Operators of ground-mounted solar plants, and the contractors who clean for them, lose yield to dust where water is scarce and labour is short. They need a driverless tracked robot that drives along the rows and cleans the glass dry. It must serve the row on its left and the row on its right, so that it need not turn round in the lane. The ground is unpaved and uneven, and the modules are fragile. A site telehandler lifts it on and off transport. One attendant looks after several machines, and repairs are done at the plant with hand tools.

The robots are sold to order from a catalogue. The maker is a mid-sized builder of special vehicles. It has machining, sheet metal, welding, coating and electrical assembly, and regular suppliers of castings, forgings, mouldings, extrusions, gears, heat treatment and circuit boards.

| Need | Target or limit |
|---|---|
| Volume | 120 a year |
| Works cost | 45,000 euros |
| Glass | 2.0 m along the slope, tilted 20 to 35° |
| Lower edge of the glass | 0.6 m above ground, 0.5 m from the robot's side |
| Cleaning speed | 1.0 m/s |
| Unevenness to follow while cleaning | 80 mm up and down |
| Force on the glass | 200 N at most, over the full length |
| Gradient | 20%, along or across |
| Width between rows | 1.6 m at most |
| Ground clearance | 100 mm at least |
| Mass | 1,000 kg at most |
| Work on one charge | 8 h |
| Supply | 51.2 V, as the plants' chargers |
| Protection | IP65 |
| Emergency stops | ISO 13850, 0.6 to 1.7 m above ground |

## Design

**What the glass asks of the arm**

A brush as long as the glass cleans a row in one pass, so I take a roller of ten 209 mm segments, 2,090 mm long and 270 mm across. Its axis lies up the slope and the robot's travel carries it along.

With the lower edge 0.5 m from the hull, the wrist above the brush must stand about 1.90 m from a shoulder 1,335 mm high at 20° tilt, and 1.65 m at 35°. A single boom would have to telescope by 250 mm. A boom of 1,478 mm and a forearm of 840 mm reach both places by turning, so I choose three hinges: boom, elbow and wrist. Between the two tilts the boom turns about 12°, the elbow 21° and the wrist 24°, well inside their ranges of 50, 110 and 110°.

A brush fixed to one side of the hull would be simpler, but the robot would have to turn round for the opposite row. The arm stands on a slewing column instead. It turns 340°; the gap lies over the tail.

**Keeping 50 kg off the glass**

The head weighs about 50 kg with dust and water in the bristles, an estimate. Letting the arm follow the ground would mean moving all of it, and the boom shifts the brush at only about 0.2 m/s. Springs could carry the head, but between 20 and 35° the weight square to the glass changes by 50 × 9.81 × (0.94 − 0.82) = 59 N, nearly a third of the allowed force.

So the head slides on two profile rails and hangs on a winch rope with a load cell. The geared motor gives 9.4 N m at a rope radius of 15.5 mm, or 608 N, against 490 N with the head hanging straight down. The rope runs at 0.30 m/s. The winch only lifts; weight takes the head down.

The brush needs 200 N × 0.5 × 0.135 m = 13.5 N m and its drive gives 18.7 N m. A 60 mm square aluminium tube with 2 mm walls carries the bristles and sags less than 1 mm under their dry weight. The frame is mostly aluminium tube too, since each kilogram here loads every joint behind it.

**Moving the arm without large gearboxes**

With the brush 2.39 m out, the moment at the shoulder is (55 × 2.39 + 25 × 1.60 + 40 × 0.61) × 9.81 = 1.9 kN m, from estimated masses of head with carrier, forearm and boom. A gearbox at the joint would have to hold all of that. An electric cylinder on a 295 mm lever needs 6.5 kN.

Three cylinders share gear case, gears, bearing and 20 × 5 ball screw size. The boom's motor gives 13 kN; elbow and wrist get 10.3 kN each. The drives limit peaks to 16 kN, against the nut's 27 kN static rating. Elbow and wrist work through a rocker and a link. At the ends of travel the levers fall to 218, 74 and 52 mm, and I estimate the heaviest rod loads at 8.2, 9.1 and 5.9 kN. The elbow has the least to spare.

Boom and forearm are welded boxes of 4 mm S355. Where the cylinder meets the boom the moment is about 1.5 kN m; the 90 × 4 mm straps, 98 mm apart, would carry it alone at 42 MPa, against a yield of 355; fatigue at the welds is still to be calculated. Pins are chromed alloy steel, 35 mm at the shoulder, 25 at elbow and wrist and 20 in the linkage, most of them in greased bronze bushes.

Across a 20% slope the arm pulls on the slew with 196 kg m × 9.81 × 0.196 = 377 N m. A self-locking worm slew drive gives 820 N m.

**Tracks and a low hull**

At the full 1,000 kg, a 20% climb with a rolling drag of 0.1 takes 2.9 kN. Two final drives of 288 N m on sprockets of 143 mm pitch radius give 4.0 kN. Turning on the spot at 880 kg, with a friction of 0.6 and the same drag, needs about 269 N m a side, or 305 at 1,000 kg; how long the motors may exceed their rated 288 must be worked out. An offset gear stage lifts each motor by 70 mm; in line, it would reach below the hull's floor.

Cleaning takes about 1.9 kW: 1.1 for driving, 0.5 for the brush and 0.3 for the rest. One 10.2 kWh pack falls short of a shift, so there are two, low in the hull behind the column. They also hold the robot down. About the track's middle, head and forearm pull with some 123 kg m, and the rest of the machine resists with 466. On a 20% cross slope with the arm downhill, height adds roughly 100 to the pull.

**Shapes for 120 machines**

Casting or pressing a hull this size needs tools that 120 a year will not repay. The skin is 2 mm sheet, laser-cut and folded into flat facets; the side walls are rolled at their corners, and only the eight small corner cones are pressed. The tub is 3 mm and carries two box cross members for the track frames. The window of the sensor pod is chamfered by 0.3 mm on both faces before coating, because a laser-cut edge stays sharp under the powder and can cut a hand that wipes the lidar behind it.

Large weldments do not go into the mill. The slew drive beds in 3 mm of cast steel-filled epoxy on the as-welded pedestal, and the column, guide pads and carriages are set likewise. Track flanges are welded in a jig, and shims line up the track frames. Hinge bores are cut in line after welding.

Repeated small pieces justify their own processes: extruded cylinder barrels with two ribs that stop the nut turning, moulded acetal guide shoes, and hobbed, case-hardened gears. Sprockets and idler discs are cut from wear plate.

**What is bought, and how it is wired**

Tracks, geared motors, slew drive, screws, bearings, rails, packs, drives and sensors are bought. Lidars, a camera, ultrasonic sensors and a two-antenna satellite receiver guide the robot.

Hull leads snap into notched combs round the packs. Two conduits leave the well, loop loosely round the slew drive and climb the arm, with a tee for each cylinder. A slack bow serves the wrist and a cable chain crosses the sliding head. Arm motors have built-in drives, so each needs one branch cable.

**Building and mending it**

The hull is welded, tapped and coated; then come track frames, packs and electrics, slew drive, column, arm, cylinders, head, conduits and lids. Each cylinder is built on the bench and comes off with two pins. Three lids open the bays. The idlers slide back 65 mm to release a track. Every hinge pin has a grease nipple. Hand tools, a jack and a prop under the arm suffice for these repairs; an 85 kg pack also needs the telehandler.

**Check against the brief**

- Glass, tilt and edge: met, 2,090 mm of brush, both tilts within joint travel, on either side.
- Speed: met, 1.12 m/s at rated motor speed.
- Unevenness: met in travel, 94 mm up and 196 down; following at speed to be tested.
- Force on glass: to be tested; the load cell and winch control the total, but only the slower wrist levels it along the brush. If the ground drops faster than the rope's 0.30 m/s, up to 50 × 9.81 × 0.94 = 461 N rests on the glass: the winch must be faster.
- Gradient: met by calculation along and across.
- Width: met, 1,450 mm with the arm forward.
- Clearance: met, 110 mm between the tracks.
- Mass: met on an estimate of 880 kg, to be weighed.
- Lifting: not shown; slings from the four 20 kN rings would rub on tracks and hull, so a wide spreader must be added.
- Charge: about 9.7 h from 90% of 20.5 kWh, to be tested.
- Supply: voltage met, 51.2 V packs; the buyer must say whether the chargers give the 24 V pilot that the socket needs.
- IP65: to be tested; tight seams, gaskets, closed rivet nuts and membrane vents serve it, and the slew and brush motors, load cell and antennas must be ordered to it.
- Stops: heights met, 620 mm at the rear and 1,100 on the column; the circuit's performance level isn't worked out yet.
- Cost: not costed, and to be summed against 45,000 euros before release. Folded sheet, cast-in-place beds and shared cylinder pieces serve it.

Some weaknesses remain, and must be cured before release. Within its joint ranges the head can strike hull, column, boom or ground, and only the controller prevents it. Anyone caught in between would be crushed, so safety-rated scanners must stop both arm and tracks, whatever the controller does, before anyone comes within the arm's reach, but not for the posts under the glass. This need is missed: the model has no such scanners. I have still to work out how far arm and tracks run on after a stop, where scanners can see all round the machine past the arm, and how they tell a leg from a post; then the stop must be tested. The idlers have no recoil spring, so a stone in the track loads belt and bearings directly; each needs one, sized for that load.

design.py (build123d, millimetres) builds the pieces and their assembly, and ends with product, the parts list, where each made piece names the folder of its shop programs. Its other words: bodies: what moves as one, the first standing still; joins: how the copies of a body hold; joints: a tree, each at 0 in the pose drawn; stops: copies that meet at the end of a range; loops: pins that close a linkage; couples: gears, screws, belts and cables; rolls: how it runs on the floor; cables: drawn only; order: each copy with the way it comes from, and how far; show: about six seconds of the product at work; along: threaded on before the wire is fixed; yearly: how many are made in a year; spec: the ratings, loads, sizes and flows of such a product; drives: what moves each axis; tools: tool points with their payload. Part 1 of 6:

FILE: design.py
"""Tracked solar panel cleaning robot: hull on two rubber tracks, slewing column, boom, forearm, wrist and a floating roller brush."""

from collections import defaultdict, namedtuple
from math import acos, asin, atan2, cos, degrees, dist, hypot, pi, radians, sin, tan

from build123d import *


# ---------------------------------------------------------------- sizes
# The slew axis is the z axis. The hull's pieces are drawn about the hull's middle, BODY_Y behind it.
BODY_Y = 300
BODY_WIDTH = 1450
BODY_LENGTH = 1800
DECK_Z = 700
BELLY_Z = 140
SKIN = 2  # all outer panels; the sizes below are to their inner faces
SEAM, PRESS_SEAM = 0.05, 0.12  # a cut panel, or a pressed one, stops this short of a welded seam
SIDE_X, END_Y, ROOF_Z = BODY_WIDTH / 2 - SKIN, BODY_LENGTH / 2 - SKIN, DECK_Z - SKIN
EDGE_BREAK = 0.3  # the chamfer, drawn only at the sensor pod's window, on both faces of plates and lids whose cut edges lie free; small plates are tumbled instead
BEVEL = 44  # the 45 degree bands above and below the side walls
CORNER_R = 128
CORNER_X, CORNER_Y = SIDE_X - CORNER_R, END_Y - CORNER_R
FENDER_Z = 382
WALL_LOW, WALL_HIGH = FENDER_Z + BEVEL, ROOF_Z - BEVEL
WELL_X, WELL_BACK, WELL_Z = 290, -70, 460
WELL_RAMP = 70
TUB_X, TUB_T, TUB_R = 435, 3, 6
NOSE_CREASE_Z = 275
NOSE_KNEE = (365, -863, 205)
NOSE_FOOT = (TUB_X, -815, BELLY_Z)
WING_SWEEP = BEVEL / (CORNER_X - WELL_X)
ARCH_R, ARCH_Z, WING_TIP_X = 70, 356, 650
LAMP_X, LAMP_Z, LAMP_D, LAMP_HOLE, LAMP_PCD, LAMP_DEPTH = 500, 560, 80, 52, 69, 42
VENT_X, VENT_Z, VENT_HOLE, SIDE_VENT_Y, VENT_BEZEL = 212, 625, 40, -150, (110, 72)
DRAIN_YS, DRAIN_HOLE, SEAL_T = (-650, 650), 20, 1  # the belly's drains; the gasket under each lamp and control
FITTING_AT, FITTING_M, FITTING_PITCH, FITTING_H, FITTING_THREAD = (201, 532), 50, 22, 16, 8  # both conduits lock into one fitting in the well's back
WHIP_AT, WHIP_HOLE = (94, 618), 12
WELL_LEAD, LEAD_HOLE = (-470, 560), 20  # passes a TNC or M12 plug
BULKHEAD_T, BULKHEAD_YS, BULKHEAD_WINDOWS = 6, (-506, -80), [(x, 270) for x in (-280, 0, 280)]
PEDESTAL_T, PEDESTAL_FRONT = 15, -510
CHOCK_T = 3  # steel-filled epoxy, cast between an as-welded face and what it carries, takes up 1 to 5
BATTERY_RAIL, BATTERY_RAIL_YS = (840, 40, 15), (40, 360)
BATTERY, BATTERY_X, BATTERY_EAR_X = (340, 440, 340), 208, 183
SHELF_X, SHELF_W, SHELF_H, SHELF_T, SHELF_LENGTH = 520, 180, 22, 3, 1460  # equipment rails in both bays
LID_T, LID_LAP, LID_GAP, GASKET_T, LID_NUT_HEAD = 3, 25, 4, 6, 10  # the nuts' heads stop the lid with its foam squeezed by a third
SIDE_HATCH, SIDE_HATCH_AT = (295, 630), (477.5, -425)
REAR_HATCH, REAR_HATCH_AT = (1250, 560), (0, 250)
HANDLE_X, HANDLE_YS, HANDLE_PITCH = 128, (-150, 190), 50
REAR_HANDLES = [(s * (SIDE_HATCH_AT[0] + HANDLE_X), 0) for s in (-1, 1)]
ANTENNA_X, ANTENNA_Y, ANTENNA_D = 625, 604, 112
MAST_H, MAST_D, MAST_FOOT, MAST_PCD = 72, 20, 48, 36
MAST_PAD = (100, 10)  # under the deck
STUD_D, STUD_PITCH, STUD_L = 15.875, 25.4 / 11, 16  # 5/8-11 UNC survey antenna thread
ANTENNA_LEAD_X = 586
ISOLATOR_X, CHARGE_X, CONTROLS_Z, CONTROL_HOLE, CONTROL_PITCH, CONTROL_DEPTH = -70, 70, 560, 44, 64, 46
STOP_XS, STOP_Z, COLUMN_STOP_Z = (-220, 220), 620, 1100  # ISO 13850 asks 600 to 1700 above the ground; a sonar sits under each rear button
STOP_M, STOP_HOLE = 22, 22.3  # IEC 60947-5-1 panel hole

# Sensor pod on the nose, drawn about the foot of its face.
POD_Y, POD_Z, POD_TOP, POD_LEAN = -952, 300, 560, 8
POD_FOOT_X, POD_TOP_X, POD_SKIRT_X, POD_SKIRT_Z, POD_BACK = 146, 122, 177, 276, -700
POD_WINDOW, POD_WINDOW_UP = (84, 66), 196
POD_EYE, POD_EYE_UP = (84, 64, 62), 77
POD_SCREWS = [(x, 15) for x in range(-104, 105, 52)]
POD_STRIP, POD_BEZEL = (280, 28), (128, 92, 86)
POD_BRACKET_W, POD_BRACKET_T, POD_LEDGE_Z = 230, 3, 334
POD_BRACKET_SCREWS = [(x, z) for x in (-82, 82) for z in (360, 410)]
LIDAR_D, LIDAR_H, LIDAR_PITCH, POD_LIDAR_Y = 76, 76, 40, -870
CAMERA, CAMERA_Z, CAMERA_PITCH = (90, 68, 22), 378, 102
CAMERA_SCREWS = [(s * CAMERA_PITCH / 2, CAMERA_Z) for s in (-1, 1)]
POD_LEADS, POD_LEAD_HOLE = [(0, CAMERA_Z), (62, 408)], 24

# Tracks, in the product's frame.
TRACK_X, TRACK_W = 605, 180
TRACK_PITCH, SPROCKET_TEETH = 50, 18
TRACK_IN_R, TRACK_BACK_R, AXLE_Z = 140, 162, 178
IDLER_Y = -390
WHEELBASE = 27 * TRACK_PITCH
SPROCKET_Y = IDLER_Y + WHEELBASE
GUIDE_IN, GUIDE_OUT, GUIDE_H = 11.5, 27, 20  # the two horns of each steel core
TRACK_WINDOW, WINDOW_MOUTH, TOOTH_H = (20, 22), 26, 11  # between the cores, right through the belt
DISC_T = 20  # idler disc and sprocket
SPROCKET_BORE, SPROCKET_PCD = 60, 90
TRACK_BEAM, TRACK_BEAM_Z, TRACK_BEAM_YS = (120, 60, 4), 180, (-180, 790)
INNER_PLATE_T, OUTER_PLATE_T = 15, 10  # the inner plate carries the final drive
INNER_FACE, OUTER_FACE = (TRACK_BEAM[0] / 2 + t for t in (INNER_PLATE_T, OUTER_PLATE_T))
ROLLER_D, ROLLER_WAIST, ROLLER_L, ROLLER_FLANK = 100, 56, 118, GUIDE_OUT + 2
AXLE_D, AXLE_THREAD = 25, 24
ROAD_ROLLERS = [(-160 + 270 * k, AXLE_Z - TRACK_IN_R + ROLLER_D / 2) for k in range(4)]
TOP_ROLLER = (245, AXLE_Z + TRACK_IN_R - ROLLER_D / 2)
WHEEL_BEARING, BEARING_SPAN, HUB_BORE, BEARING_PRESS = (20, 47, 14), 82, 40, 0.01  # 6204-2RS in an M7 seat
IDLER_HUB_D, IDLER_FLANGE_D, IDLER_PCD = 60, 108, 86
IDLER_TAKE_UP, IDLER_SLACK = 20, 65  # slid back, the idler frees the 126 of belt that lifts the guide lugs over both end wheels
TENSION_Y, TENSION_BLOCK, TENSION_SCREW_L = IDLER_Y + IDLER_SLACK + 43, (36, 30, 30), 110
TENSION_LUG, TENSION_OFF = (32, 30, 20), 20  # the screw stands off the plate for a spanner to go all round it
CROSS, CROSS_YS, CROSS_Z = (80, 80, 4), (-25, 775), 190
TRACK_FLANGE, TRACK_SHIM_T = (160, 160, 15), 3  # each side's two are welded in one jig, and shims are picked to line the frame up
TRACK_DOWEL, DOWEL_SLOT = (12, 26), (18, 12.4)  # the front dowel has a round hole in the frame, the rear one a slot
CROSS_END = TRACK_X - INNER_FACE - TRACK_SHIM_T - TRACK_FLANGE[2]
LASHING_YS = (-25, 700)
TRACK_BOLTS = [(y, z) for y in (-58, 58) for z in (-62, 55)]
DRIVE_SPIGOT, DRIVE_PCD, DRIVE_LIFT, DRIVE_MOTOR, DRIVE_MOTOR_R = 120, 146, 70, 130, 14
COLLAR_GAP, COLLAR_WALL = 4, 5  # the seal round each track motor

# Slew drive and column.
SLEW_H, SLEW_D, SLEW_PCD, SLEW_FOOT_PCD = 70, 316, 280, 370
SLEW_FOOT = WELL_Z + CHOCK_T
SLEW_TOP = SLEW_FOOT + SLEW_H
SLEW_FOOT_BOLTS = (SLEW_FOOT_PCD, 8, -32.5, 35)  # circle, count, first angle, step
WORM_Y, WORM_Z = -170, SLEW_FOOT + 35
SLEW_PILOT = (200, 2.5)  # the slew drive's two spigots, round which the chocks are cast
TURNTABLE_D, TURNTABLE_HOLE, TURNTABLE_T = 320, 90, 15
COLUMN, COLUMN_WALL, COLUMN_TOP, CAP_T = 140, 6, 1265, 12
GUSSET, GUSSET_OFF = (42, 70, 6), 40
CHEEK_T = 12
DRIVE_BOX, DRIVE_BOX_Z, TRAY_T, COVER_T = (68, 146, 310), 1103, 4, 1.5
BOX_SCREWS = [(-86, DRIVE_BOX_Z + z) for z in (-110, 110)]
ARM_CONTROLLER_Z, TRAY_SCREWS = DRIVE_BOX_Z + 65, [(y, DRIVE_BOX_Z - 120) for y in (-40, 40)]
COLUMN_LIDAR = (-117, -112)
LIDAR_LEAD = (COLUMN_LIDAR[0], -52)  # from the lidar's back down into the drive box
GUARD_H, GUARD_T, GUARD_FRONT, GUARD_XS = 92, 3, -157, (-158, -94, -8)
HOOP_D, HOOP_R, HOOP_X, HOOP_CAP = 14, 25, -250, (15.6, 16)

# The arm. Angles are anticlockwise seen from the front; each link has its own plane (u, v).
J2 = (0, 1335)
LIFT_PIN = (-123, 693)
BOOM_POSE, FOREARM_POSE, HEAD_POSE = -29.5, 37, -39.5
SLEW_RANGE = [-80, 260]  # it works to either side, at 0 and 180; the gap lies over the tail
BOOM_RANGE, ELBOW_RANGE, WRIST_RANGE = [-20, 30], [-35, 75], [-40, 70]
ARM_T, DOUBLER_T, STRAP_INSET = 4, 4, 4
FORK_T = ARM_T + DOUBLER_T  # the elbow's fork and the wrist's cheeks
FORK_WEB, DOUBLER_TAIL = (72, -43, 0), (232, -36, 18)  # the web across the elbow's fork: its u, foot and top
BOOM_ROOT = (1473, -126)  # the boom's origin is the elbow
BOOM_TOP, BOOM_BELLY, BOOM_KNEE_R, BOOM_KNEE_U, BOOM_THROAT_U = 52, -58, 185, 1330, 1175
BOOM_ROOT_R, BOOM_TIP_R = 42, 38
ELBOW_ROCKER_PIN, ELBOW_CYLINDER_PIN, BOOM_CYLINDER_PIN = (113, 0), (792, 112), (1037, -112)
FORE_ROOT = (822, -172)  # the forearm's origin is the wrist
FORE_TOP, FORE_BELLY, FORE_THROAT_U, FORE_END_R = 46, -48, 675, 40
ELBOW_LINK_PIN, WRIST_ROCKER_PIN, WRIST_CYLINDER_PIN = (885, 5), (72, 19), (612, 108)
ELBOW_ROCKER, ELBOW_LINK, WRIST_ROCKER, WRIST_LINK = 258, 248, 168, 157
BOOM_IN, FORE_IN, CHEEK_IN = 45, 35, 55  # half widths between side plates
LUG_IN, LUG_T, LINK_IN, LINK_T, EYE_R = 13, 8, 24, 6, 20
ROCKER_IN, ROCKER_T = 15, 6  # the rod swings in between a rocker's plates; their bushes stand proud inside and centre the rod end
BOOM_PIN, ARM_PIN, LINK_PIN = 35, 25, 20  # elbow and wrist share the middle size, the largest that can be reamed in the long boom
PIN_PLAY, PIN_HEAD, PIN_HEAD_T, PIN_CAP_T, PIN_THREAD = 0.04, 12, 5, 4, 10
PIN_SPARE, PIN_FLAT, PIN_STOP, PIN_STOP_GAP = 0.5, 2.5, (6, 16), 0.3  # a pin stands proud of its fork, and a flat on its head lies at a welded stop
NIPPLE_M, NIPPLE_PITCH, NIPPLE_THREAD, GREASE_REACH, GREASE_OUTLET = 8, 1, 8, 46, 4  # DIN 71412 grease nipple in each pin's head
BUSH_WALL, BUSH_FLANGE, END_PLAY, MAIN_BUSH_L, LINK_BUSH_L = 2, 2.5, 0.5, 20, 8
PRESS, SLIP, BOSS_PLAY, LEAD_IN = 0.05, 0.02, 0.2, 0.6
CONDUIT_D, CONDUIT_X = 18.5, 15
CLAMP_T, CLAMP_W, CLAMP_PITCH, CLAMP_L = 1.5, 16, 62, 80
COLUMN_CLAMPS = (668, 1191)
BOOM_CLAMPS = [(1343, -10, -15), (1102, -8, 5), (665, -4, -8), (272, 3, -15)]  # u, v, heading
FORE_CLAMPS = [(734, 2, -12), (448, 0, 0), (195, 0, 5)]
COLUMN_TEE, BOOM_TEES, FORE_TEE = (18, 925, 97), [(978, -38, 194), (598, 1, 182)], (506, 0, 180)  # u, v, heading
TEE_L, TEE_WALL, TEE_OUTLET, DOUBLE_TEE_XS = 40, 2.5, 22, (-6, 13)
TEE_SENSOR_ENDS = (0, 0, -1, 1)  # the end of each tee that has a second outlet, for a sensor
BOOM_TILT_SENSOR, FORE_TILT_SENSOR, WRIST_TILT_SENSOR_U = (520, 0), (735, 0), -110  # the forearm's lies beyond the sweep of the head's tie bar
BOOM_TILT_LEAD, FORE_TILT_LEAD, TILT_LEAD_HOLE = (560, 32), (640, -26), 14  # through the link to a tee; passes an M8 plug

# Electric cylinders, along z from the base pin, the motor toward +x.
BARREL_ENDS = {"Boom": 615, "Elbow": 535, "Wrist": 410}
STROKES = {"Boom": (721, 275), "Elbow": (602, 295), "Wrist": (456, 234)}  # closed length and stroke: the nut stops 2 past each end of the joint's range
BARREL_D, BARREL_BORE, ROD_D, ROD_BORE = 55, 45, 28, 20
BARREL_KEY, NUT_NIPPLE_Z = (12, 3), 130  # two ribs in the extruded barrel keep the nut from turning; it is greased through one when home
SHOE_PLAY, NUT_PLAY = 0.8, 3  # across the bore as extruded: only the two acetal shoes touch it
NUT_WAIST, NUT_FLATS, SHOE_SPAN, SHOE_EDGE, SHOE_DRAFT = 38, 33, (28, 56), 3, 1  # the shoes lie on the nut's flats, and stop 16 short of the barrel's weld
BARREL_TIE_Z = 195
CASE_W, CASE_START, COVER_PLATE_T, CASE_L, BARREL_FLANGE_T = 72, 34, 8, 60, 10
CASE_END = CASE_START + CASE_L
BARREL_START = CASE_END + BARREL_FLANGE_T
MODULE, GEAR_TEETH, GEAR_W, BACKLASH = 1.5, 42, 15, 0.12
GEAR_CENTRES = MODULE * GEAR_TEETH
GEAR_Z, GEAR_POCKET, GEAR_POCKET_D, GEARBOX_Z = 41, 26, 67, 66
TIE_PITCH, COVER_THREAD, GEAR_WASHER_T = 54, 14, 2
THRUST_BEARING, THRUST_SHOULDER, BEARING_NUT = (15, 45, 25), 36, (24, 8.6)  # ZKLN1545, 28 kN static
FLANGE_SPIGOT, FLANGE_BORE, BEARING_SHIM_T = 3.5, 37, 0.5  # the spigot centres the barrel in the bearing's seat and clamps the outer ring through a picked shim
BEARING_Z = CASE_END - FLANGE_SPIGOT - BEARING_SHIM_T - THRUST_BEARING[2]
SCREW_D, SCREW_LEAD = 19, 5  # 20 x 5 ball screw, over its lands; five circuits, 21 kN dynamic and 27 kN static
NUT_D, NUT_L, NUT_TAIL, NUT_THREAD_L = 36, 62, 12, 14
STOP_TUBE, BOND_LINE = (35, 4), 0.1  # bored out, and set on the rod with retaining compound
NUT_HOME = BARREL_START - NUT_TAIL
GLAND_HEAD, GLAND_L, GLAND_M, GLAND_SPANNER, WIPER = 6, 16, 48, (45, 3), (36, 4)  # two holes for a pin spanner: circle and size
BREATHER_AT, BREATHER_M = (GEAR_CENTRES, 18), 8
AIR_HOLE_AT, AIR_HOLE, AIR_SLOT = (-28, 0), 4, (5, 2)  # the barrel breathes past the sealed bearing, through a slot in its flange (width, depth) and a hole in the case
ROD_END_D, ROD_END_OUT, ROD_END_THREAD = 46, 36, 42
ROD_NOSE, LOCK_PIN = (25.5, 10), (4, 24)  # the rod end is lined up with its fork, then drilled through the rod's nose and pinned
NUT_M, ROD_END_M, ROD_PITCH = 26, 22, 1.5  # the fine threads at the rod's two ends; the gland has the same pitch
GEARBOX_D, GEARBOX_L, SERVO_L, BOOM_SERVO_L = 60, 70, 125, 155  # the 60 frame
GEARBOX_SPIGOT, GEARBOX_PCD, SHAFT_D, SHAFT_COLLAR, KEY = 40, 52, 12, 10, (4, 7.8)  # key: width, keyway from the axis

# The head: u along the brush, v away from the glass, w toward the front; the origin is the middle of the brush.
HEAD_BACK = 70  # the head lies behind the arm's plane, so that its posts pass the forearm; the wrist's bracket lies in that plane
WRIST_AT, WRIST_LINK_PIN = (36, 595), (-92, 533)
BRUSH_D, SEGMENT_L, SEGMENTS, CORE, CORE_WALL = 270, 209, 10, 60, 2
BRUSH_END = SEGMENT_L * SEGMENTS / 2
PLUG_T, HUB_FLANGE, HUB_SPIGOT, HUB_PITCH = 12, (100, 10), (26, 6), 34
BRUSH_SHAFT, BRUSH_KEY, HUB_BUSH, HUB_GAP = 14, (5, 9.3), 14, 1  # the hub drives through four rubber bushes
JOURNAL_D, JOURNAL_PITCH, BEARING_EAR_HOLE, BEARING_SET_Z = 25, 99, 16, 29  # UCFL205 flange bearing
FRAME_END, END_PLATE_T, BRUSH_GEARBOX_D, BRUSH_MOTOR_PITCH = 1118, 8, 60, 72
TUBE, TUBE_WALL, SMALL_TUBE = 40, 3, 30
RIB_W, RIB_T, RIB_IN, RIB_R, RIB_EARS = 45, 6, 145, 110, (76, 40)
RIB_BOLT, HANGER_BOLT, ROPE_BOLT = 27, 11, 45  # each side of the piece's middle
RIB_US = [side * u for side in (-1, 1) for u in (148, 775)]
HANGER_U, HANGER_FOOT = FRAME_END - RIB_W / 2, 38
RAIL_LOW = 152
RAIL_TOP = RAIL_LOW + TUBE
SIDE_RAIL_V = 20
WHISKER_U, SONAR_U, SENSOR_PITCH = 315, 630, 44
POST_U, POST_TOP = 468, 775
POST_IN, POST_OUT = POST_U - TUBE / 2, POST_U + TUBE / 2
POST_FOOT, POST_BOLTS = (366, 564, 10), (378, 552)  # from, to and thickness
STAY_BLOCK, STAY_BOLTS = (938, 1028, 12), (968, 1015)
POST_LOW, STAY_LOW = RAIL_TOP + POST_FOOT[2], RAIL_TOP + STAY_BLOCK[2]
STAY_FOOT, STAY_HEAD, STAY_WALL = 971, 620, 2
TIE_V, TIE_BAR, TIE_HOLE, TIE_HOLE_PITCH = 755, (25, 3), 12, 25
TIE_RIB = (800, 20)  # behind the tie bar
GUIDE_PAD, GUIDE_VS, GUIDE_SCREWS = (30, 8), (206, 706), range(216, 706, 60)
GUIDE_SHOULDER = 2  # the pads are milled loose; a gauge holds them parallel while their chocks set on the posts
GUIDE, CARRIAGE, CARRIAGE_HOLES, CARRIAGE_VS = (20, 17.5), (63, 77, 30), (53, 40), (340, 462)  # HGR20 rail, HGW20CB carriage, screwed from the rail's side
CARRIER_END_T, CARRIAGE_FLANGE_T = 10, 12
CARRIER_U = POST_IN - GUIDE_PAD[1] - CARRIAGE[2] - 2 * CHOCK_T - CARRIER_END_T
CARRIER_LOW, CARRIER_HIGH = CARRIAGE_VS[0] - 29, CARRIAGE_VS[1] + 39
BEAM_LOW, BEAM_TOP = 400, 470
PAD, PAD_AT, PAD_T, WRIST_BASE_T = (430, 196), (21, -17), 10, 6
WRIST_FLOOR = BEAM_TOP + PAD_T + WRIST_BASE_T
WRIST_BOLTS = [(u, w) for u in (-154, -59, 111, 206) for w in (-104, 68)]  # the heads lie 8.5 from the cheek, beyond its weld
WINDOW_US, WINDOW_H = (-30, 80), 26
WINCH_US, WINCH_V, WINCH_W, WINCH_PLATE_T, WINCH_TOP = (-30, 34), 518, -13, 6, 552
DRUM_D, DRUM_W, DRUM_FLANGE_D, ROPE_D, ROPE_SLOT = 28, 24, 45, 3, (32, 14)  # the flanges stand 1.8 diameters above the rope
KEEPER_D, KEEPER_L, KEEPER_WINDOW, KEEPER_WINDOW_ANGLE = 58, 64, 20, 52  # a sleeve round both flanges, which is also the drum's bearing
KEEPER_PLAY, KEEPER_FLAT, KEEPER_PLATE = 0.1, 25.5, (20, 44, 4)  # a plate at a flat on its flange keeps it in, and its window at the rope
KEEPER_SCREWS = [(-38, s * 14) for s in (-1, 1)]
ROPE_R = (DRUM_D + ROPE_D) / 2
ROPE_W = WINCH_W - ROPE_R
STOP_V, STOP_T, BUFFER, BUFFER_STUD = 712, 20, (20, 15), 8
BUFFER_U = CARRIER_U + CARRIER_END_T / 2
FLOAT_RANGE = [CARRIER_HIGH + BUFFER[1] - STOP_V, CARRIER_LOW - POST_LOW - BUFFER[1]]
ROPE_LUG_V, ROPE_LUG_W, ROPE_BRACKET = 216, HEAD_BACK + ROPE_W, (114, 74, 6)
CHAIN_U, CHAIN_W, CHAIN_SECTION, CHAIN_END_H = 300, HEAD_BACK + 102, (22, 36), 22
CHAIN_PITCH, CHAIN_LINKS = 31, (11, 6, 4)  # up from the head, round the bow, down to the carrier
CHAIN_R = CHAIN_PITCH / 2 / sin(pi / 2 / CHAIN_LINKS[1])
CHAIN_BRACKET, CHAIN_SCREWS, CHAIN_HOLE = (56, CHAIN_W, 6), [(-19, 0), (19, 0)], 20
BRUSH_DRIVE_U, TRAVEL_SENSOR_U = 313, 278
JUNCTION_U = 322
SLEEVE_D, SLEEVE_WALL, SLEEVE_SHORT = 12, 2.5, 0.2  # a bolt nips the top rail before it lands on its sleeve
WIDE_WASHER = (6.4, 18, 1.6)  # ISO 7093 M6
RAIL_ENTRY_U, RAIL_EXIT_U = CHAIN_U - CHAIN_R, -1060  # the brush motor's cable runs inside the top rail
CABLE_TIE, TOP_TIE_US, SIDE_TIE_US = (4.8, 1), (90, 205), (-470, -210, 0, 210, 470)
TOP_LEAD_WS = (-17, -13)  # two leads lie behind the top rail's bolts

# Bought electrics in their cases: length, width, height, and on top a socket for each cable
CASES = {
    "Track servo drive": (200, 150, 60, "motor plus minus feedback bus stop"), "Slew servo drive": (110, 100, 30, "motor bus stop supply"),
    "Brake chopper": (120, 100, 50, "supply"), "Contactor": (56, 58, 70, "out coil in"),
    "Fuse box": (190, 130, 50, "switched arm+ main arm- chopper slew plus1 minus1 plus2 minus2 in pack1 charge pack2 converter bus pilot"),
    "Converter": (110, 100, 50, "out in"), "Bus box": (100, 120, 30, "receiver computer board radio arm slew track1 track2 fuses pack1 pack2 sonar1 sonar2 safety supply"),
    "Computer": (180, 150, 66, "camera lidar encoder arm bus"), "RTK receiver": (120, 100, 40, "bus antenna1 antenna2"), "Radio": (110, 80, 34, "aerial bus stop"),
    "Safety relay": (100, 96, 45, "bus radio arm slew track1 track2 coil1 coil2 button1 button2 charge"),
    "Arm controller": (84, 150, 36, ""), "Stop box": (68, 56, 50, ""), "Brush drive": (120, 56, 46, ""),
    "Travel sensor": (46, 38, 48, "bus"), "Inclinometer": (44, 36, 12, "bus"), "Junction box": (66, 30, 16, "cell front bus back")}
FLANK_SOCKETS = {"Arm controller": {1: "bus lidar button"}, "Stop box": {1: "button"}, "Brush drive": {1: "tilt winch travel", -1: "power signal motor sensors"}}  # on the +y or -y side
CASE_FOOT, SOCKET_H = 3, 6
POWER_BAY = [("Slew servo drive", -660), ("Track servo drive", -470), ("Track servo drive", -235), ("Brake chopper", 45), ("Contactor", 166), ("Contactor", 272), ("Fuse box", 421)]
CONTROL_BAY = [("Computer", -610), ("Radio", -220), ("RTK receiver", 50), ("Bus box", 190), ("Converter", 325), ("Safety relay", 461)]
BOARD, BOARD_PITCH, BOARD_Y, STANDOFF_H = (120, 90, 1.6), (110, 80), -400, 10
BOARD_TERMINALS, BOARD_PLUG_H = [(-50, 0), (50, -16), (50, 16)], 10  # supply with CAN, headlamps, tail lamps

# The hull's loom runs on five rails of posts round the packs. Each post carries a comb, whose notches the leads snap into
LOOM_POST, COMB, COMB_ZS, COMB_SCREW_ZS = (4, 30, 30), (24, 10), (403, 690), (483, 631)  # a post's thickness, width and feet
NOTCH_SINK = 0.22  # a notch's middle lies this many diameters inside the comb's edge, so that its mouth is a tenth narrower than its lead
SHARED_LANES = dict.fromkeys([*range(410, 474, 9), 493, 502, 511], 6) | dict.fromkeys((522, 533, 544), 8)  # height: notch
LANES = {"Power comb": SHARED_LANES | {560: 16} | dict.fromkeys(range(577, 620, 14), 11) | dict.fromkeys((649, 674), 22),
         "Signal comb": SHARED_LANES | dict.fromkeys([*range(555, 619, 9), *range(642, 679, 9)], 6)}
Rail = namedtuple("Rail", "across face inward combs")  # the coordinate that is fixed, its value at the posts' faces, the way the combs look, and where they stand
RAILS = {"left": Rail(0, -672, 1, {"Power comb": (-587, -352, -110, 130, 296, 540)}), "right": Rail(0, 672, -1, {"Signal comb": (-715, -490, -300, -110, 118, 385, 540)}),
         "front": Rail(1, -60, 1, {"Signal comb": (-380, -150, 50, 380)}), "rear": Rail(1, 745, -1, {"Power comb": (-380, -140, 140), "Signal comb": (380,)}),
         "nose": Rail(1, -790, 1, {"Signal comb": (330,)})}

# Geared motors: the motor's rated N m, the ratio and the efficiency
MOTOR_RPM, TRACK_GEARING, SLEW_GEARING, BRUSH_GEARING = 3000, (8, 40, 0.9), (1.27, 30 * 60, 0.36), (1.27, 16, 0.92)
SERVO_GEARING, BOOM_GEARING = (0.64, 16, 0.92), (1.27, 10, 0.94)
SCREW_EFFICIENCY, PEAK_THRUST = 0.87, 16000  # gear pair and ball screw; the drives limit the thrust to 60% of the nut's static rating

# Threads: pitch and clearance hole by size.
PITCH = {3: 0.5, 4: 0.7, 5: 0.8, 6: 1, 8: 1.25, 10: 1.5, 12: 1.75}
CLEAR = {3: 3.4, 4: 4.5, 5: 5.5, 6: 6.6, 8: 9, 10: 11, 12: 13.5}
RIVET_HOLE, RIVET_L = {4: 6, 5: 7, 6: 9}, {4: 12, 5: 15, 6: 18}  # closed rivet nuts, for every screw into sheet or tube

# Cables: 35 mm2 single core; track motor, 3 x 16 mm2 and earth; charging or brake chopper, 2 x 10 mm2; arm branch; small motor or feedback; data or coaxial; 24 V and CAN, or stop circuit; sensor
MAINS_D, MOTOR_D, CHARGE_D, BRANCH_D, SMALL_MOTOR_D, DATA_D, LEAD_D, SENSOR_D = 11, 22, 16, 10, 8, 6, 6, 4


# ---------------------------------------------------------------- drawing aids
def polar(r, angle, centre=(0, 0)):
    return (centre[0] + r * cos(radians(angle)), centre[1] + r * sin(radians(angle)))


def circle_of(pcd, count, first=0.0, step=None):
    return [polar(pcd / 2, first + k * (step or 360 / count)) for k in range(count)]


def corners(dx, dy, centre=(0, 0)):
    return [(centre[0] + i * dx / 2, centre[1] + j * dy / 2) for i in (-1, 1) for j in (-1, 1)]


def heading(a, b):
    return degrees(atan2(b[1] - a[1], b[0] - a[0]))


def at(point, z=(0, 0, 1), x=None):
    """A place: the piece's origin at point, its z and x axes along the given directions."""
    return Location(Plane(point, x_dir=x or ((0, 1, 0) if abs(z[0]) > 0.9 else (1, 0, 0)), z_dir=z))


def upward(edges):
    face = Face(Wire(edges))
    return face if face.normal_at().Z > 0 else -face


def outline(*marks):
    """A face whose edge runs anticlockwise round marks: (x, y) is a sharp corner, (x, y, r) a circle, a hollow one if r is negative."""
    marks = [(*m, 0)[:3] for m in marks]
    sides = [(a, b, heading(a, b) - degrees(acos((a[2] - b[2]) / dist(a[:2], b[:2])))) for a, b in zip(marks, marks[1:] + marks[:1])]
    edges = []
    for (a, b, normal), (_, _, following) in zip(sides, sides[1:] + sides[:1]):
        edges.append(Edge.make_line(polar(a[2], normal, a), polar(b[2], normal, b)))
        if b[2]:
            turn = (following - normal) % 360 - (360 if b[2] < 0 else 0)
            edges.append(Edge.make_three_point_arc(*(polar(b[2], normal + turn * k / 2, b) for k in range(3))))
    return upward(edges)


def rounded(dx, dy, r, centre=(0, 0)):
    a, b, c, d = corners(dx - 2 * r, dy - 2 * r, centre)
    return outline(*[(*p, r) for p in (a, c, d, b)])


def disc(d, centre=(0, 0)):
    return upward([Edge.make_circle(d / 2, Plane((*centre, 0)))])


def slot(a, b, width):
    return outline((*a, width / 2), (*b, width / 2))


def hexagon(across):
    return outline(*circle_of(across / cos(radians(30)), 6))


def section(*points):
    """Half the section of a round piece, as (radius, z), to revolve about z."""
    return Face(Wire.make_polygon([(r, 0, z) for r, z in points]))


def bent(points, t, radii):
    """The section of a bent strip: points are the sharp corners of one face, the metal lies t to their left, radii are the inner ones."""
    ways = [heading(a, b) for a, b in zip(points, points[1:])]
    radii = radii if isinstance(radii, list) else [radii] * (len(points) - 2)
    faces = []
    for off in (0, t):
        last, edges = polar(off, ways[0] + 90, points[0]), []
        for corner, way, following, r in zip(points[1:], ways, ways[1:], radii):
            turn = (following - way + 180) % 360 - 180
            reach = r + t if turn > 0 else -r
            centre = polar(reach, way + 90, polar(-abs(reach * tan(radians(turn / 2))), way, corner))
            arc = [polar(off - reach, way + 90 + turn * k / 2, centre) for k in range(3)]
            edges += [Edge.make_line(last, arc[0]), Edge.make_three_point_arc(*arc)]
            last = arc[2]
        faces.append([*edges, Edge.make_line(last, polar(off, ways[-1] + 90, points[-1]))])
    ends = [Edge.make_line(p, polar(t, way + 90, p)) for p, way in ((points[0], ways[0]), (points[-1], ways[-1]))]
    return upward([*faces[0], ends[1], *reversed(faces[1]), ends[0]])


def facing(points, inside):
    """A facet's corners, anticlockwise from outside, and its outward normal."""
    points = [Vector(p) for p in points]
    normal = sum((a.cross(b) for a, b in zip(points, points[1:] + points[:1])), Vector()).normalized()
    return (points, normal) if normal.dot(points[0] - Vector(inside)) > 0 else (points[::-1], -normal)


def inset(points, normal, amounts):
    """The facet with each side, from its corner of the same number, moved inward."""
    inward = [normal.cross(b - a).normalized() for a, b in zip(points, points[1:] + points[:1])]
    moved = []
    for k, p in enumerate(points):
        m, n, c = inward[k - 1], inward[k], inward[k - 1].dot(inward[k])
        moved.append(p + (m * (amounts[k - 1] - c * amounts[k]) + n * (amounts[k] - c * amounts[k - 1])) / (1 - c * c))
    return moved


def folded(facets, inside, t, r):
    """One sheet, t thick outside the given facets, each bent at radius r from the first that shares a side with it."""
    facets, mates = [facing(f, inside) for f in facets], {}
    for j, (g, _) in list(enumerate(facets))[1:]:
        i, k, m = next((i, k, m) for i, (f, _) in enumerate(facets) for k in range(len(f)) for m in range(len(g))
                       if (f[k] - g[(m + 1) % len(g)]).length + (f[(k + 1) % len(f)] - g[m]).length < 1e-6)
        mates[i, k], mates[j, m] = (j, m), (i, k)
    angle = {key: facets[key[0]][1].get_angle(facets[mate[0]][1]) for key, mate in mates.items()}
    flats = [inset(f, n, [r * tan(radians(angle[i, k] / 2)) if (i, k) in mates else SEAM for k in range(len(f))]) for i, (f, n) in enumerate(facets)]
    solids = [Solid.extrude(Face(Wire.make_polygon(f)), n * t) for f, (_, n) in zip(flats, facets)]
    for (i, k), (j, m) in mates.items():
        if i < j:
            a, b, n = flats[i][k], flats[i][(k + 1) % len(flats[i])], facets[i][1]
            way = (b - a).normalized()
            low, high = max(0, (flats[j][(m + 1) % len(flats[j])] - a).dot(way)), min((b - a).length, (flats[j][m] - a).dot(way))
            a, b = a + way * low, a + way * high
            solids.append(Solid.revolve(Face(Wire.make_polygon([a, b, b + n * t, a + n * t])), angle[i, k], Axis(a - n * r, n.cross(facets[j][1]))))
    return solids[0].fuse(*solids[1:], tol=1e-5).clean()


def cut(face, plane=Plane.XY, depth=None):
    """Cuts a shape down from a plane, or right through."""
    start = plane if depth else plane.offset(3000)
    add(Solid.extrude(start * face, -plane.z_dir * (depth or 6000)), mode=Mode.SUBTRACT)


def drill(points, d, plane=Plane.XY, depth=None):
    """Holes down from a plane, or right through; a tapped through hole is drawn at its thread's diameter."""
    start = plane if depth else plane.offset(3000)
    add([Solid.make_cylinder(d / 2, depth or 6000, Plane(start.from_local_coords((*p, 0)), z_dir=-plane.z_dir)) for p in points], mode=Mode.SUBTRACT)


def tap(points, d, plane, depth):
    """Blind tapped holes, drilled three pitches deeper."""
    drill(points, d, plane, depth)
    drill(points, round(d - PITCH[d] + 0.001, 1), plane, depth + 3 * PITCH[d])


def lead_in(d, plane):
    """Chamfers the mouth of a bore at the plane's origin."""
    add(Solid.make_cone(d / 2 + LEAD_IN, d / 2, LEAD_IN, Plane(plane.origin, z_dir=-plane.z_dir)), mode=Mode.SUBTRACT)


def rod(d, z0, z1, centre=(0, 0)):
    return Solid.make_cylinder(d / 2, abs(z1 - z0), Plane((*centre, min(z0, z1))))


def block(dx, dy, z0, z1, centre=(0, 0), r=0):
    return Solid.extrude(Pos(0, 0, z0) * rounded(dx, dy, r, centre), (0, 0, z1 - z0))


def box_tube(w, h, wall, r):
    return rounded(w, h, r).cut(rounded(w - 2 * wall, h - 2 * wall, max(r - wall, 0)))


def front(y):
    """The plane at y that looks toward -y; its coordinates are (x, z)."""
    return Plane.XZ.offset(-y)


def side(x):
    """The plane at x that looks toward +x; its coordinates are (y, z)."""
    return Plane.YZ.offset(x)


def top(z):
    return Plane.XY.offset(z)


def under(z):
    return Plane((0, 0, z), x_dir=(1, 0, 0), z_dir=(0, 0, -1))


# ---------------------------------------------------------------- the arm's pose
def placed(point, origin, angle):
    return polar(hypot(*point), heading((0, 0), point) + angle, origin)


def apex(a, ra, b, rb):
    """Where a rocker about a meets a link about b, on the outer side of the joint."""
    d = dist(a, b)
    return polar(ra, heading(a, b) - degrees(acos((ra * ra + d * d - rb * rb) / (2 * ra * d))), a)


def link_frame(origin, angle):
    """A link's own frame: x and y are its u and v, z points to the front."""
    return at((origin[0], 0, origin[1]), (0, -1, 0), (cos(radians(angle)), 0, sin(radians(angle))))


J3 = placed(BOOM_ROOT, J2, BOOM_POSE + 180)
J4 = placed(FORE_ROOT, J3, FOREARM_POSE + 180)
HEAD_ORIGIN = placed(WRIST_AT, J4, HEAD_POSE + 180)
R3, L3 = placed(ELBOW_ROCKER_PIN, J3, BOOM_POSE), placed(ELBOW_LINK_PIN, J4, FOREARM_POSE)
R4, L4 = placed(WRIST_ROCKER_PIN, J4, FOREARM_POSE), placed(WRIST_LINK_PIN, HEAD_ORIGIN, HEAD_POSE)
X3, X4 = apex(R3, ELBOW_ROCKER, L3, ELBOW_LINK), apex(R4, WRIST_ROCKER, L4, WRIST_LINK)
CYLINDER_PINS = {"Boom": (placed(BOOM_CYLINDER_PIN, J3, BOOM_POSE), LIFT_PIN), "Elbow": (placed(ELBOW_CYLINDER_PIN, J3, BOOM_POSE), X3),
                 "Wrist": (placed(WRIST_CYLINDER_PIN, J4, FOREARM_POSE), X4)}
BODY_AT, ARM_AT = Pos(0, BODY_Y, 0), link_frame((0, 0), 0)
BOOM_AT, FORE_AT, BRACKET_AT = link_frame(J3, BOOM_POSE), link_frame(J4, FOREARM_POSE), link_frame(HEAD_ORIGIN, HEAD_POSE)
HEAD_AT = BRACKET_AT * Pos(0, 0, -HEAD_BACK)


# ---------------------------------------------------------------- hull and skin
HULL_MIDDLE = (0, 0, 500)
BEVEL_SETBACK = SKIN * tan(radians(22.5))


def wing_y(x):
    return -END_Y + (x - WELL_X) * WING_SWEEP


def round_motor(gap):
    """The outline of a track motor, and a gap all round it."""
    return rounded(DRIVE_MOTOR + 2 * gap, DRIVE_MOTOR + 2 * gap, DRIVE_MOTOR_R + gap)


def make_tub():
    with BuildPart() as tub:
        extrude(Plane.XZ * bent([(-TUB_X, FENDER_Z - SKIN), (-TUB_X, BELLY_Z), (TUB_X, BELLY_Z), (TUB_X, FENDER_Z - SKIN)], TUB_T, TUB_R), END_Y, both=True)
        nose, foot, heel = -wing_y(TUB_X - TUB_T) - 0.7, -NOSE_FOOT[1] - 0.05, BELLY_Z + TUB_T + TUB_R + 2
        ends = [(foot, 0), (foot, heel), (nose, NOSE_CREASE_Z), (nose, DECK_Z)]
        extrude(Plane.YZ * outline(*ends, *[(-y, z) for y, z in reversed(ends)]), TUB_X + 1, both=True, mode=Mode.INTERSECT)
        for y in CROSS_YS:
            cut(rounded(CROSS[0] + 0.2, CROSS[1] + 0.2, 2 * CROSS[2], (y - BODY_Y, CROSS_Z + 4)), Plane.YZ)
        cut(Pos(SPROCKET_Y - BODY_Y, AXLE_Z + DRIVE_LIFT) * round_motor(COLLAR_GAP), Plane.YZ)
        drill([(0, y) for y in DRAIN_YS], DRAIN_HOLE)
    return tub.part


def make_bulkhead():
    x, low, high, seat = TUB_X - TUB_T, BELLY_Z + TUB_T, FENDER_Z - SKIN - 2, WELL_Z - PEDESTAL_T
    half = [(x - 12, low), (x, low + 12), (x, high), (WELL_X - 2, high), (WELL_X - 2, seat)]
    with BuildPart() as bulkhead:
        extrude(outline(*half, *[(-u, v) for u, v in reversed(half)]), BULKHEAD_T)
        drill(BULKHEAD_WINDOWS, 170)
    return bulkhead.part


def make_cross_member():
    with BuildPart() as member:
        extrude(box_tube(*CROSS, 2 * CROSS[2]), CROSS_END, both=True)
    return member.part


def make_track_flange():
    with BuildPart() as flange:
        extrude(rounded(*TRACK_FLANGE[:2], 12), TRACK_FLANGE[2])
        drill(TRACK_BOLTS, 12)
        drill([(0, 0)], TRACK_DOWEL[0])
    return flange.part


def make_track_shim():
    with BuildPart() as shim:
        extrude(rounded(*TRACK_FLANGE[:2], 12), TRACK_SHIM_T)
        drill([*TRACK_BOLTS, (0, 0)], CLEAR[12])
    return shim.part


def make_battery_rail():
    with BuildPart() as rail:
        extrude(rounded(*BATTERY_RAIL[:2], 0), BATTERY_RAIL[2])
        drill([(s * BATTERY_X + t * BATTERY_EAR_X, 0) for s in (-1, 1) for t in (-1, 1)], 8)
    return rail.part


def make_pedestal():
    with BuildPart() as pedestal:
        extrude(rounded(2 * WELL_X, WELL_BACK - PEDESTAL_FRONT, 0, (0, (WELL_BACK + PEDESTAL_FRONT) / 2 + BODY_Y)), PEDESTAL_T)
        drill(circle_of(*SLEW_FOOT_BOLTS), 12)
    return pedestal.part


def make_fender():
    edge, r = TUB_X - 20, CORNER_R - BEVEL - BEVEL_SETBACK
    tip = -wing_y(edge) - 0.4
    with BuildPart() as fender:
        for shape in (outline((edge, -tip), (CORNER_X, -CORNER_Y - r), (CORNER_X, CORNER_Y + r), (edge, tip)), slot((CORNER_X, -CORNER_Y), (CORNER_X, CORNER_Y), 2 * r)):
            extrude(top(FENDER_Z - SKIN) * shape, SKIN)
        extrude(Plane.XZ * bent([polar(SEAM, 225, (SIDE_X, WALL_LOW)), (SIDE_X - BEVEL, FENDER_Z), (CORNER_X, FENDER_Z)], SKIN, SKIN), CORNER_Y, both=True)
    return fender.part


def case_screws(name, centre=(0, 0), turned=False):
    """The two screws of a cased unit, on opposite corners of its foot; turned: its length lies along y."""
    length, width = CASES[name][:2]
    u, v = length / 2 + 7, max(width / 2 - 20, 0)
    return [(centre[0] - s * v, centre[1] + s * u) if turned else (centre[0] + s * u, centre[1] + s * v) for s in (-1, 1)]


def shelf(units, small_holes=()):
    with BuildPart() as rail:
        extrude(Plane.XZ * bent([(SHELF_W / 2, 0), (SHELF_W / 2, SHELF_H), (-SHELF_W / 2, SHELF_H), (-SHELF_W / 2, 0)], SHELF_T, SHELF_T), SHELF_LENGTH / 2, both=True)
        drill([p for name, y in units for p in case_screws(name, (0, y), True)], RIVET_HOLE[5])
        if small_holes:
            drill(small_holes, 3)
    return rail.part


def make_power_shelf():
    return shelf(POWER_BAY)


def make_control_shelf():
    return shelf(CONTROL_BAY, corners(*BOARD_PITCH[::-1], (0, BOARD_Y)))


def loom_post(foot):  # up to the deck, its feet and its comb toward +x
    t, wide, toe = LOOM_POST
    with BuildPart() as post:
        extrude(Plane.XZ * bent([(toe, ROOF_Z), (-t, ROOF_Z), (-t, foot), (toe, foot)], t, t), wide / 2, both=True)
        drill([(0, z) for z in COMB_SCREW_ZS], 4, Plane.YZ)
    return post.part


def make_loom_post():
    return loom_post(FENDER_Z)


def make_tall_loom_post():
    return loom_post(BELLY_Z + TUB_T)


def comb(name):
    (deep, t), (low, high) = COMB, COMB_ZS
    with BuildPart() as strip:
        extrude(Plane.XZ * rounded(deep, high - low, 0, (deep / 2, (low + high) / 2)), t / 2, both=True)
        for z, d in LANES[name].items():
            drill([(deep - NOTCH_SINK * d, z)], d, Plane.XZ)
        drill([(0, z) for z in COMB_SCREW_ZS], CLEAR[4], Plane.YZ)
    return strip.part


def make_power_comb():
    return comb("Power comb")


def make_signal_comb():
    return comb("Signal comb")


def end_panel(pod):
    rows = [(WELL_X, -END_Y, WALL_LOW), (WELL_X, -END_Y, NOSE_CREASE_Z), NOSE_KNEE, NOSE_FOOT]
    with BuildPart() as panel:
        add(folded([[a, b, (-b[0], *b[1:]), (-a[0], *a[1:])] for a, b in zip(rows, rows[1:])], HULL_MIDDLE, SKIN, SKIN))
        if pod:
            drill(POD_BRACKET_SCREWS + CAMERA_SCREWS, RIVET_HOLE[4], Plane.XZ)
            drill(POD_LEADS, LEAD_HOLE, Plane.XZ)
    return panel.part


def make_nose_panel():
    return end_panel(pod=True)


def make_tail_panel():
    return end_panel(pod=False)


# The flat facets round the right front track arch; turned over, each serves on the left too.
ARCH_FOOT = (TUB_X, wing_y(TUB_X), NOSE_CREASE_Z)

FACETS = {"Wing": [(WELL_X, -END_Y, NOSE_CREASE_Z), ARCH_FOOT, (WELL_X, -END_Y, WALL_LOW)],
          "Brow facet": [(WELL_X, -END_Y, WALL_LOW), (CORNER_X, BEVEL - END_Y, FENDER_Z), (CORNER_X, -END_Y, WALL_LOW)],
          "Cheek facet": [(WELL_X, -END_Y, NOSE_CREASE_Z), NOSE_KNEE, ARCH_FOOT],
          "Chin facet": [NOSE_KNEE, NOSE_FOOT, ARCH_FOOT]}


def facet_plane(name):
    (a, b, _), normal = facing(FACETS[name], HULL_MIDDLE)
    return Plane(a, x_dir=b - a, z_dir=normal)


def facet(name, gaps):
    points, normal = facing(FACETS[name], HULL_MIDDLE)
    with BuildPart() as piece:
        extrude(outline(*[tuple(facet_plane(name).to_local_coords(p))[:2] for p in inset(points, normal, gaps)]), SKIN)
    return piece.part


def make_brow_facet():
    return facet("Brow facet", [1.42, SEAM, SEAM])


def make_cheek_facet():
    return facet("Cheek facet", [SEAM] * 3)


def make_chin_facet():
    return facet("Chin facet", [SEAM] * 3)


def make_wing():
    def mark(x, z, r=0):
        return ((x - WELL_X) * hypot(1, WING_SWEEP), z - NOSE_CREASE_Z, r)

    with BuildPart() as wing:
        extrude(outline(mark(WELL_X + SEAM, NOSE_CREASE_Z + SEAM), mark(TUB_X, NOSE_CREASE_Z + SEAM), mark(TUB_X + ARCH_R + 1, ARCH_Z - ARCH_R, -ARCH_R),
                        mark(WING_TIP_X - 45, ARCH_Z + 44, 40), mark(WING_TIP_X - 8, FENDER_Z - SKIN - SEAM), mark(CORNER_X, FENDER_Z - SKIN - SEAM),
                        mark(WELL_X + SEAM, WALL_LOW - SEAM)), SKIN)
    return wing.part


def make_side_wall():
    with BuildPart() as wall:
        extrude(top(WALL_LOW) * bent([(WELL_X, END_Y), (SIDE_X, END_Y), (SIDE_X, -END_Y), (WELL_X, -END_Y)], SKIN, CORNER_R), WALL_HIGH - WALL_LOW)
        drill([(LAMP_X, LAMP_Z)], LAMP_HOLE, Plane.XZ)
        drill([(LAMP_X + x, LAMP_Z + z) for x, z in circle_of(LAMP_PCD, 3, 90)], RIVET_HOLE[4], Plane.XZ)
    return wall.part


def make_corner_cone():
    """Trimmed level at its foot and upright at its head, to lie on the wall and against the deck."""
    foot, head, outer = CORNER_R, CORNER_R - BEVEL - BEVEL_SETBACK + PRESS_SEAM, CORNER_R + SKIN + BEVEL_SETBACK
    with BuildPart() as cone:
        revolve(section((foot, 0), (foot + SKIN, 0), (foot + SKIN, BEVEL_SETBACK), (outer - BEVEL - SKIN, BEVEL + SKIN), (head, BEVEL + SKIN), (head, CORNER_R - head)), Axis.Z, 90)
        for plane in (Plane.XY, Plane.YZ, Plane.ZX):
            split(bisect_by=plane.offset(PRESS_SEAM))
    return cone.part


CONTROLS = {"Isolator": ISOLATOR_X, "Charge socket": CHARGE_X}


def make_rear_panel():
    with BuildPart() as panel:
        extrude(rounded(2 * (WELL_X - SEAM), WALL_HIGH - WALL_LOW, 0, (0, (WALL_HIGH + WALL_LOW) / 2)), SKIN)
        drill([(x, z) for x in STOP_XS for z in (STOP_Z, CONTROLS_Z)], STOP_HOLE)
        drill([(x, CONTROLS_Z) for x in CONTROLS.values()], CONTROL_HOLE)
        drill([(x, CONTROLS_Z + s * CONTROL_PITCH / 2) for x in CONTROLS.values() for s in (-1, 1)], RIVET_HOLE[4])
    return panel.part


def make_well_side():
    with BuildPart() as wall:
        extrude(outline((-END_Y, WALL_LOW), (WELL_BACK, WALL_LOW), (WELL_BACK, ROOF_Z), (BEVEL + 1 - END_Y, ROOF_Z), (-END_Y, WALL_HIGH - 1)), SKIN)
        drill([(SIDE_VENT_Y, VENT_Z)], VENT_HOLE)
        drill([WELL_LEAD], LEAD_HOLE)
    return wall.part


def make_vent_bezel():
    with BuildPart() as bezel:
        extrude(rounded(*VENT_BEZEL, 4), SKIN)
        drill([(0, 0)], VENT_HOLE)
    return bezel.part


def make_well_back():
    with BuildPart() as wall:
        extrude(rounded(2 * (WELL_X + SKIN), ROOF_Z - WELL_Z + PEDESTAL_T, 0, (0, (ROOF_Z + WELL_Z - PEDESTAL_T) / 2)), SKIN)
        drill([(s * VENT_X, VENT_Z) for s in (-1, 1)], VENT_HOLE)
        drill([FITTING_AT], FITTING_M)
        drill([WHIP_AT], WHIP_HOLE)
    return wall.part


def make_well_floor():
    lip, crest = (-END_Y, WALL_LOW), (WELL_RAMP - END_Y, WELL_Z - SKIN)
    with BuildPart() as floor:
        extrude(Plane.YZ * bent([polar(SEAM, heading(lip, crest), lip), crest, (PEDESTAL_FRONT, WELL_Z - SKIN)], SKIN, SKIN), WELL_X, both=True)
    return floor.part


def lid_screws(hatch, columns, rows):
    """Evenly round the lap of a lid."""
    dx, dy = hatch[0] + LID_LAP, hatch[1] + LID_LAP
    return [(dx * (i / (columns - 1) - 0.5), dy * (j / (rows - 1) - 0.5)) for i in range(columns) for j in range(rows) if i in (0, columns - 1) or j in (0, rows - 1)]


SIDE_LID_SCREWS, REAR_LID_SCREWS = lid_screws(SIDE_HATCH, 3, 4), lid_screws(REAR_HATCH, 7, 4)
HATCHES = [(SIDE_HATCH, (s * SIDE_HATCH_AT[0], SIDE_HATCH_AT[1]), SIDE_LID_SCREWS) for s in (-1, 1)] + [(REAR_HATCH, REAR_HATCH_AT, REAR_LID_SCREWS)]
LID_NUTS = [(centre[0] + x, centre[1] + y) for _, centre, screws in HATCHES for x, y in screws]


def make_deck():
    def bevel(edge):
        return bent([(edge - BEVEL - 20, ROOF_Z), (edge - BEVEL, ROOF_Z), polar(SEAM, 135, (edge, WALL_HIGH))], SKIN, SKIN)

    flat = BEVEL + BEVEL_SETBACK
    with BuildPart() as deck:
        extrude(top(ROOF_Z) * rounded(2 * (SIDE_X - flat), 2 * (END_Y - flat), CORNER_R - flat), SKIN)
        for turn in (0, 180):
            extrude(Rot(0, 0, turn) * (Plane.XZ * bevel(SIDE_X)), CORNER_Y, both=True)
            extrude(Rot(0, 0, turn) * (Plane.YZ * bevel(END_Y)), CORNER_X, both=True)
        cut(rounded(2 * WELL_X, 2 * END_Y, 2, (0, WELL_BACK - END_Y)))
        for hatch, centre, _ in HATCHES:
            cut(rounded(*hatch, 20, centre))
        drill(LID_NUTS, RIVET_HOLE[5])
        drill([(s * ANTENNA_X + x, ANTENNA_Y + y) for s in (-1, 1) for x, y in circle_of(MAST_PCD, 3, 90)], CLEAR[4])
        drill([(s * ANTENNA_LEAD_X, ANTENNA_Y) for s in (-1, 1)], LEAD_HOLE)
    return deck.part


def make_mast_pad():  # serves on either side
    with BuildPart() as pad:
        extrude(disc(MAST_PAD[0]), -MAST_PAD[1])
        for s in (-1, 1):
            cut(slot((s * (ANTENNA_X - ANTENNA_LEAD_X), 0), (s * MAST_PAD[0], 0), LEAD_HOLE + 6))
        tap(circle_of(MAST_PCD, 3, 90), 4, Plane.XY, 6)
    return pad.part


def lid(hatch, screws, handle_holes=()):
    with BuildPart() as cover:
        extrude(rounded(hatch[0] + 2 * LID_LAP, hatch[1] + 2 * LID_LAP, 12), LID_T)
        drill(screws, CLEAR[5])
        if handle_holes:
            drill(handle_holes, CLEAR[5])
    return cover.part


def make_side_lid():
    return lid(SIDE_HATCH, SIDE_LID_SCREWS, [(HANDLE_X, y + s * HANDLE_PITCH / 2) for y in HANDLE_YS for s in (-1, 1)])


def make_rear_lid():
    return lid(REAR_HATCH, REAR_LID_SCREWS, [(x, y + s * HANDLE_PITCH / 2) for x, y in REAR_HANDLES for s in (-1, 1)])


def gasket(hatch, screws):
    with BuildPart() as seal:
        extrude(rounded(hatch[0] + 2 * LID_LAP, hatch[1] + 2 * LID_LAP, 12), GASKET_T)
        cut(rounded(*hatch, 20))
        drill(screws, LID_NUT_HEAD + 0.5)
    return seal.part


def make_side_gasket():
    return gasket(SIDE_HATCH, SIDE_LID_SCREWS)


def make_rear_gasket():
    return gasket(REAR_HATCH, REAR_LID_SCREWS)


POD_FACE = Plane((0, POD_Y, POD_Z), x_dir=(1, 0, 0), z_dir=(0, -cos(radians(POD_LEAN)), sin(radians(POD_LEAN))))
NOSE_Y = -END_Y - SKIN


def pod_corners():
    """On the right: the face's foot and head, and the skirt's foot and head on the nose. The four lie in one plane."""
    foot, head = Vector(POD_FOOT_X, POD_Y, POD_Z), Vector(POD_TOP_X, POD_Y + (POD_TOP - POD_Z) * tan(radians(POD_LEAN)), POD_TOP)
    skirt = Vector(POD_SKIRT_X, NOSE_Y - 2, POD_SKIRT_Z)
    tip = foot + (head - foot) * ((skirt.Y - foot.Y) / (head.Y - foot.Y))
    return [tuple(p) for p in (foot, head, skirt, skirt + (tip - skirt) * ((POD_TOP - skirt.Z) / (tip.Z - skirt.Z)))]


def other_side(points):
    return [(-x, y, z) for x, y, z in points]


def round_eye(foot, head, height, r=3):
    """A trapezium with round corners about the camera's eye, in the pod's face."""
    wide, narrow, high = (v / 2 - r for v in (foot, head, height))
    return outline((-wide, POD_EYE_UP - high, r), (wide, POD_EYE_UP - high, r), (narrow, POD_EYE_UP + high, r), (-narrow, POD_EYE_UP + high, r))
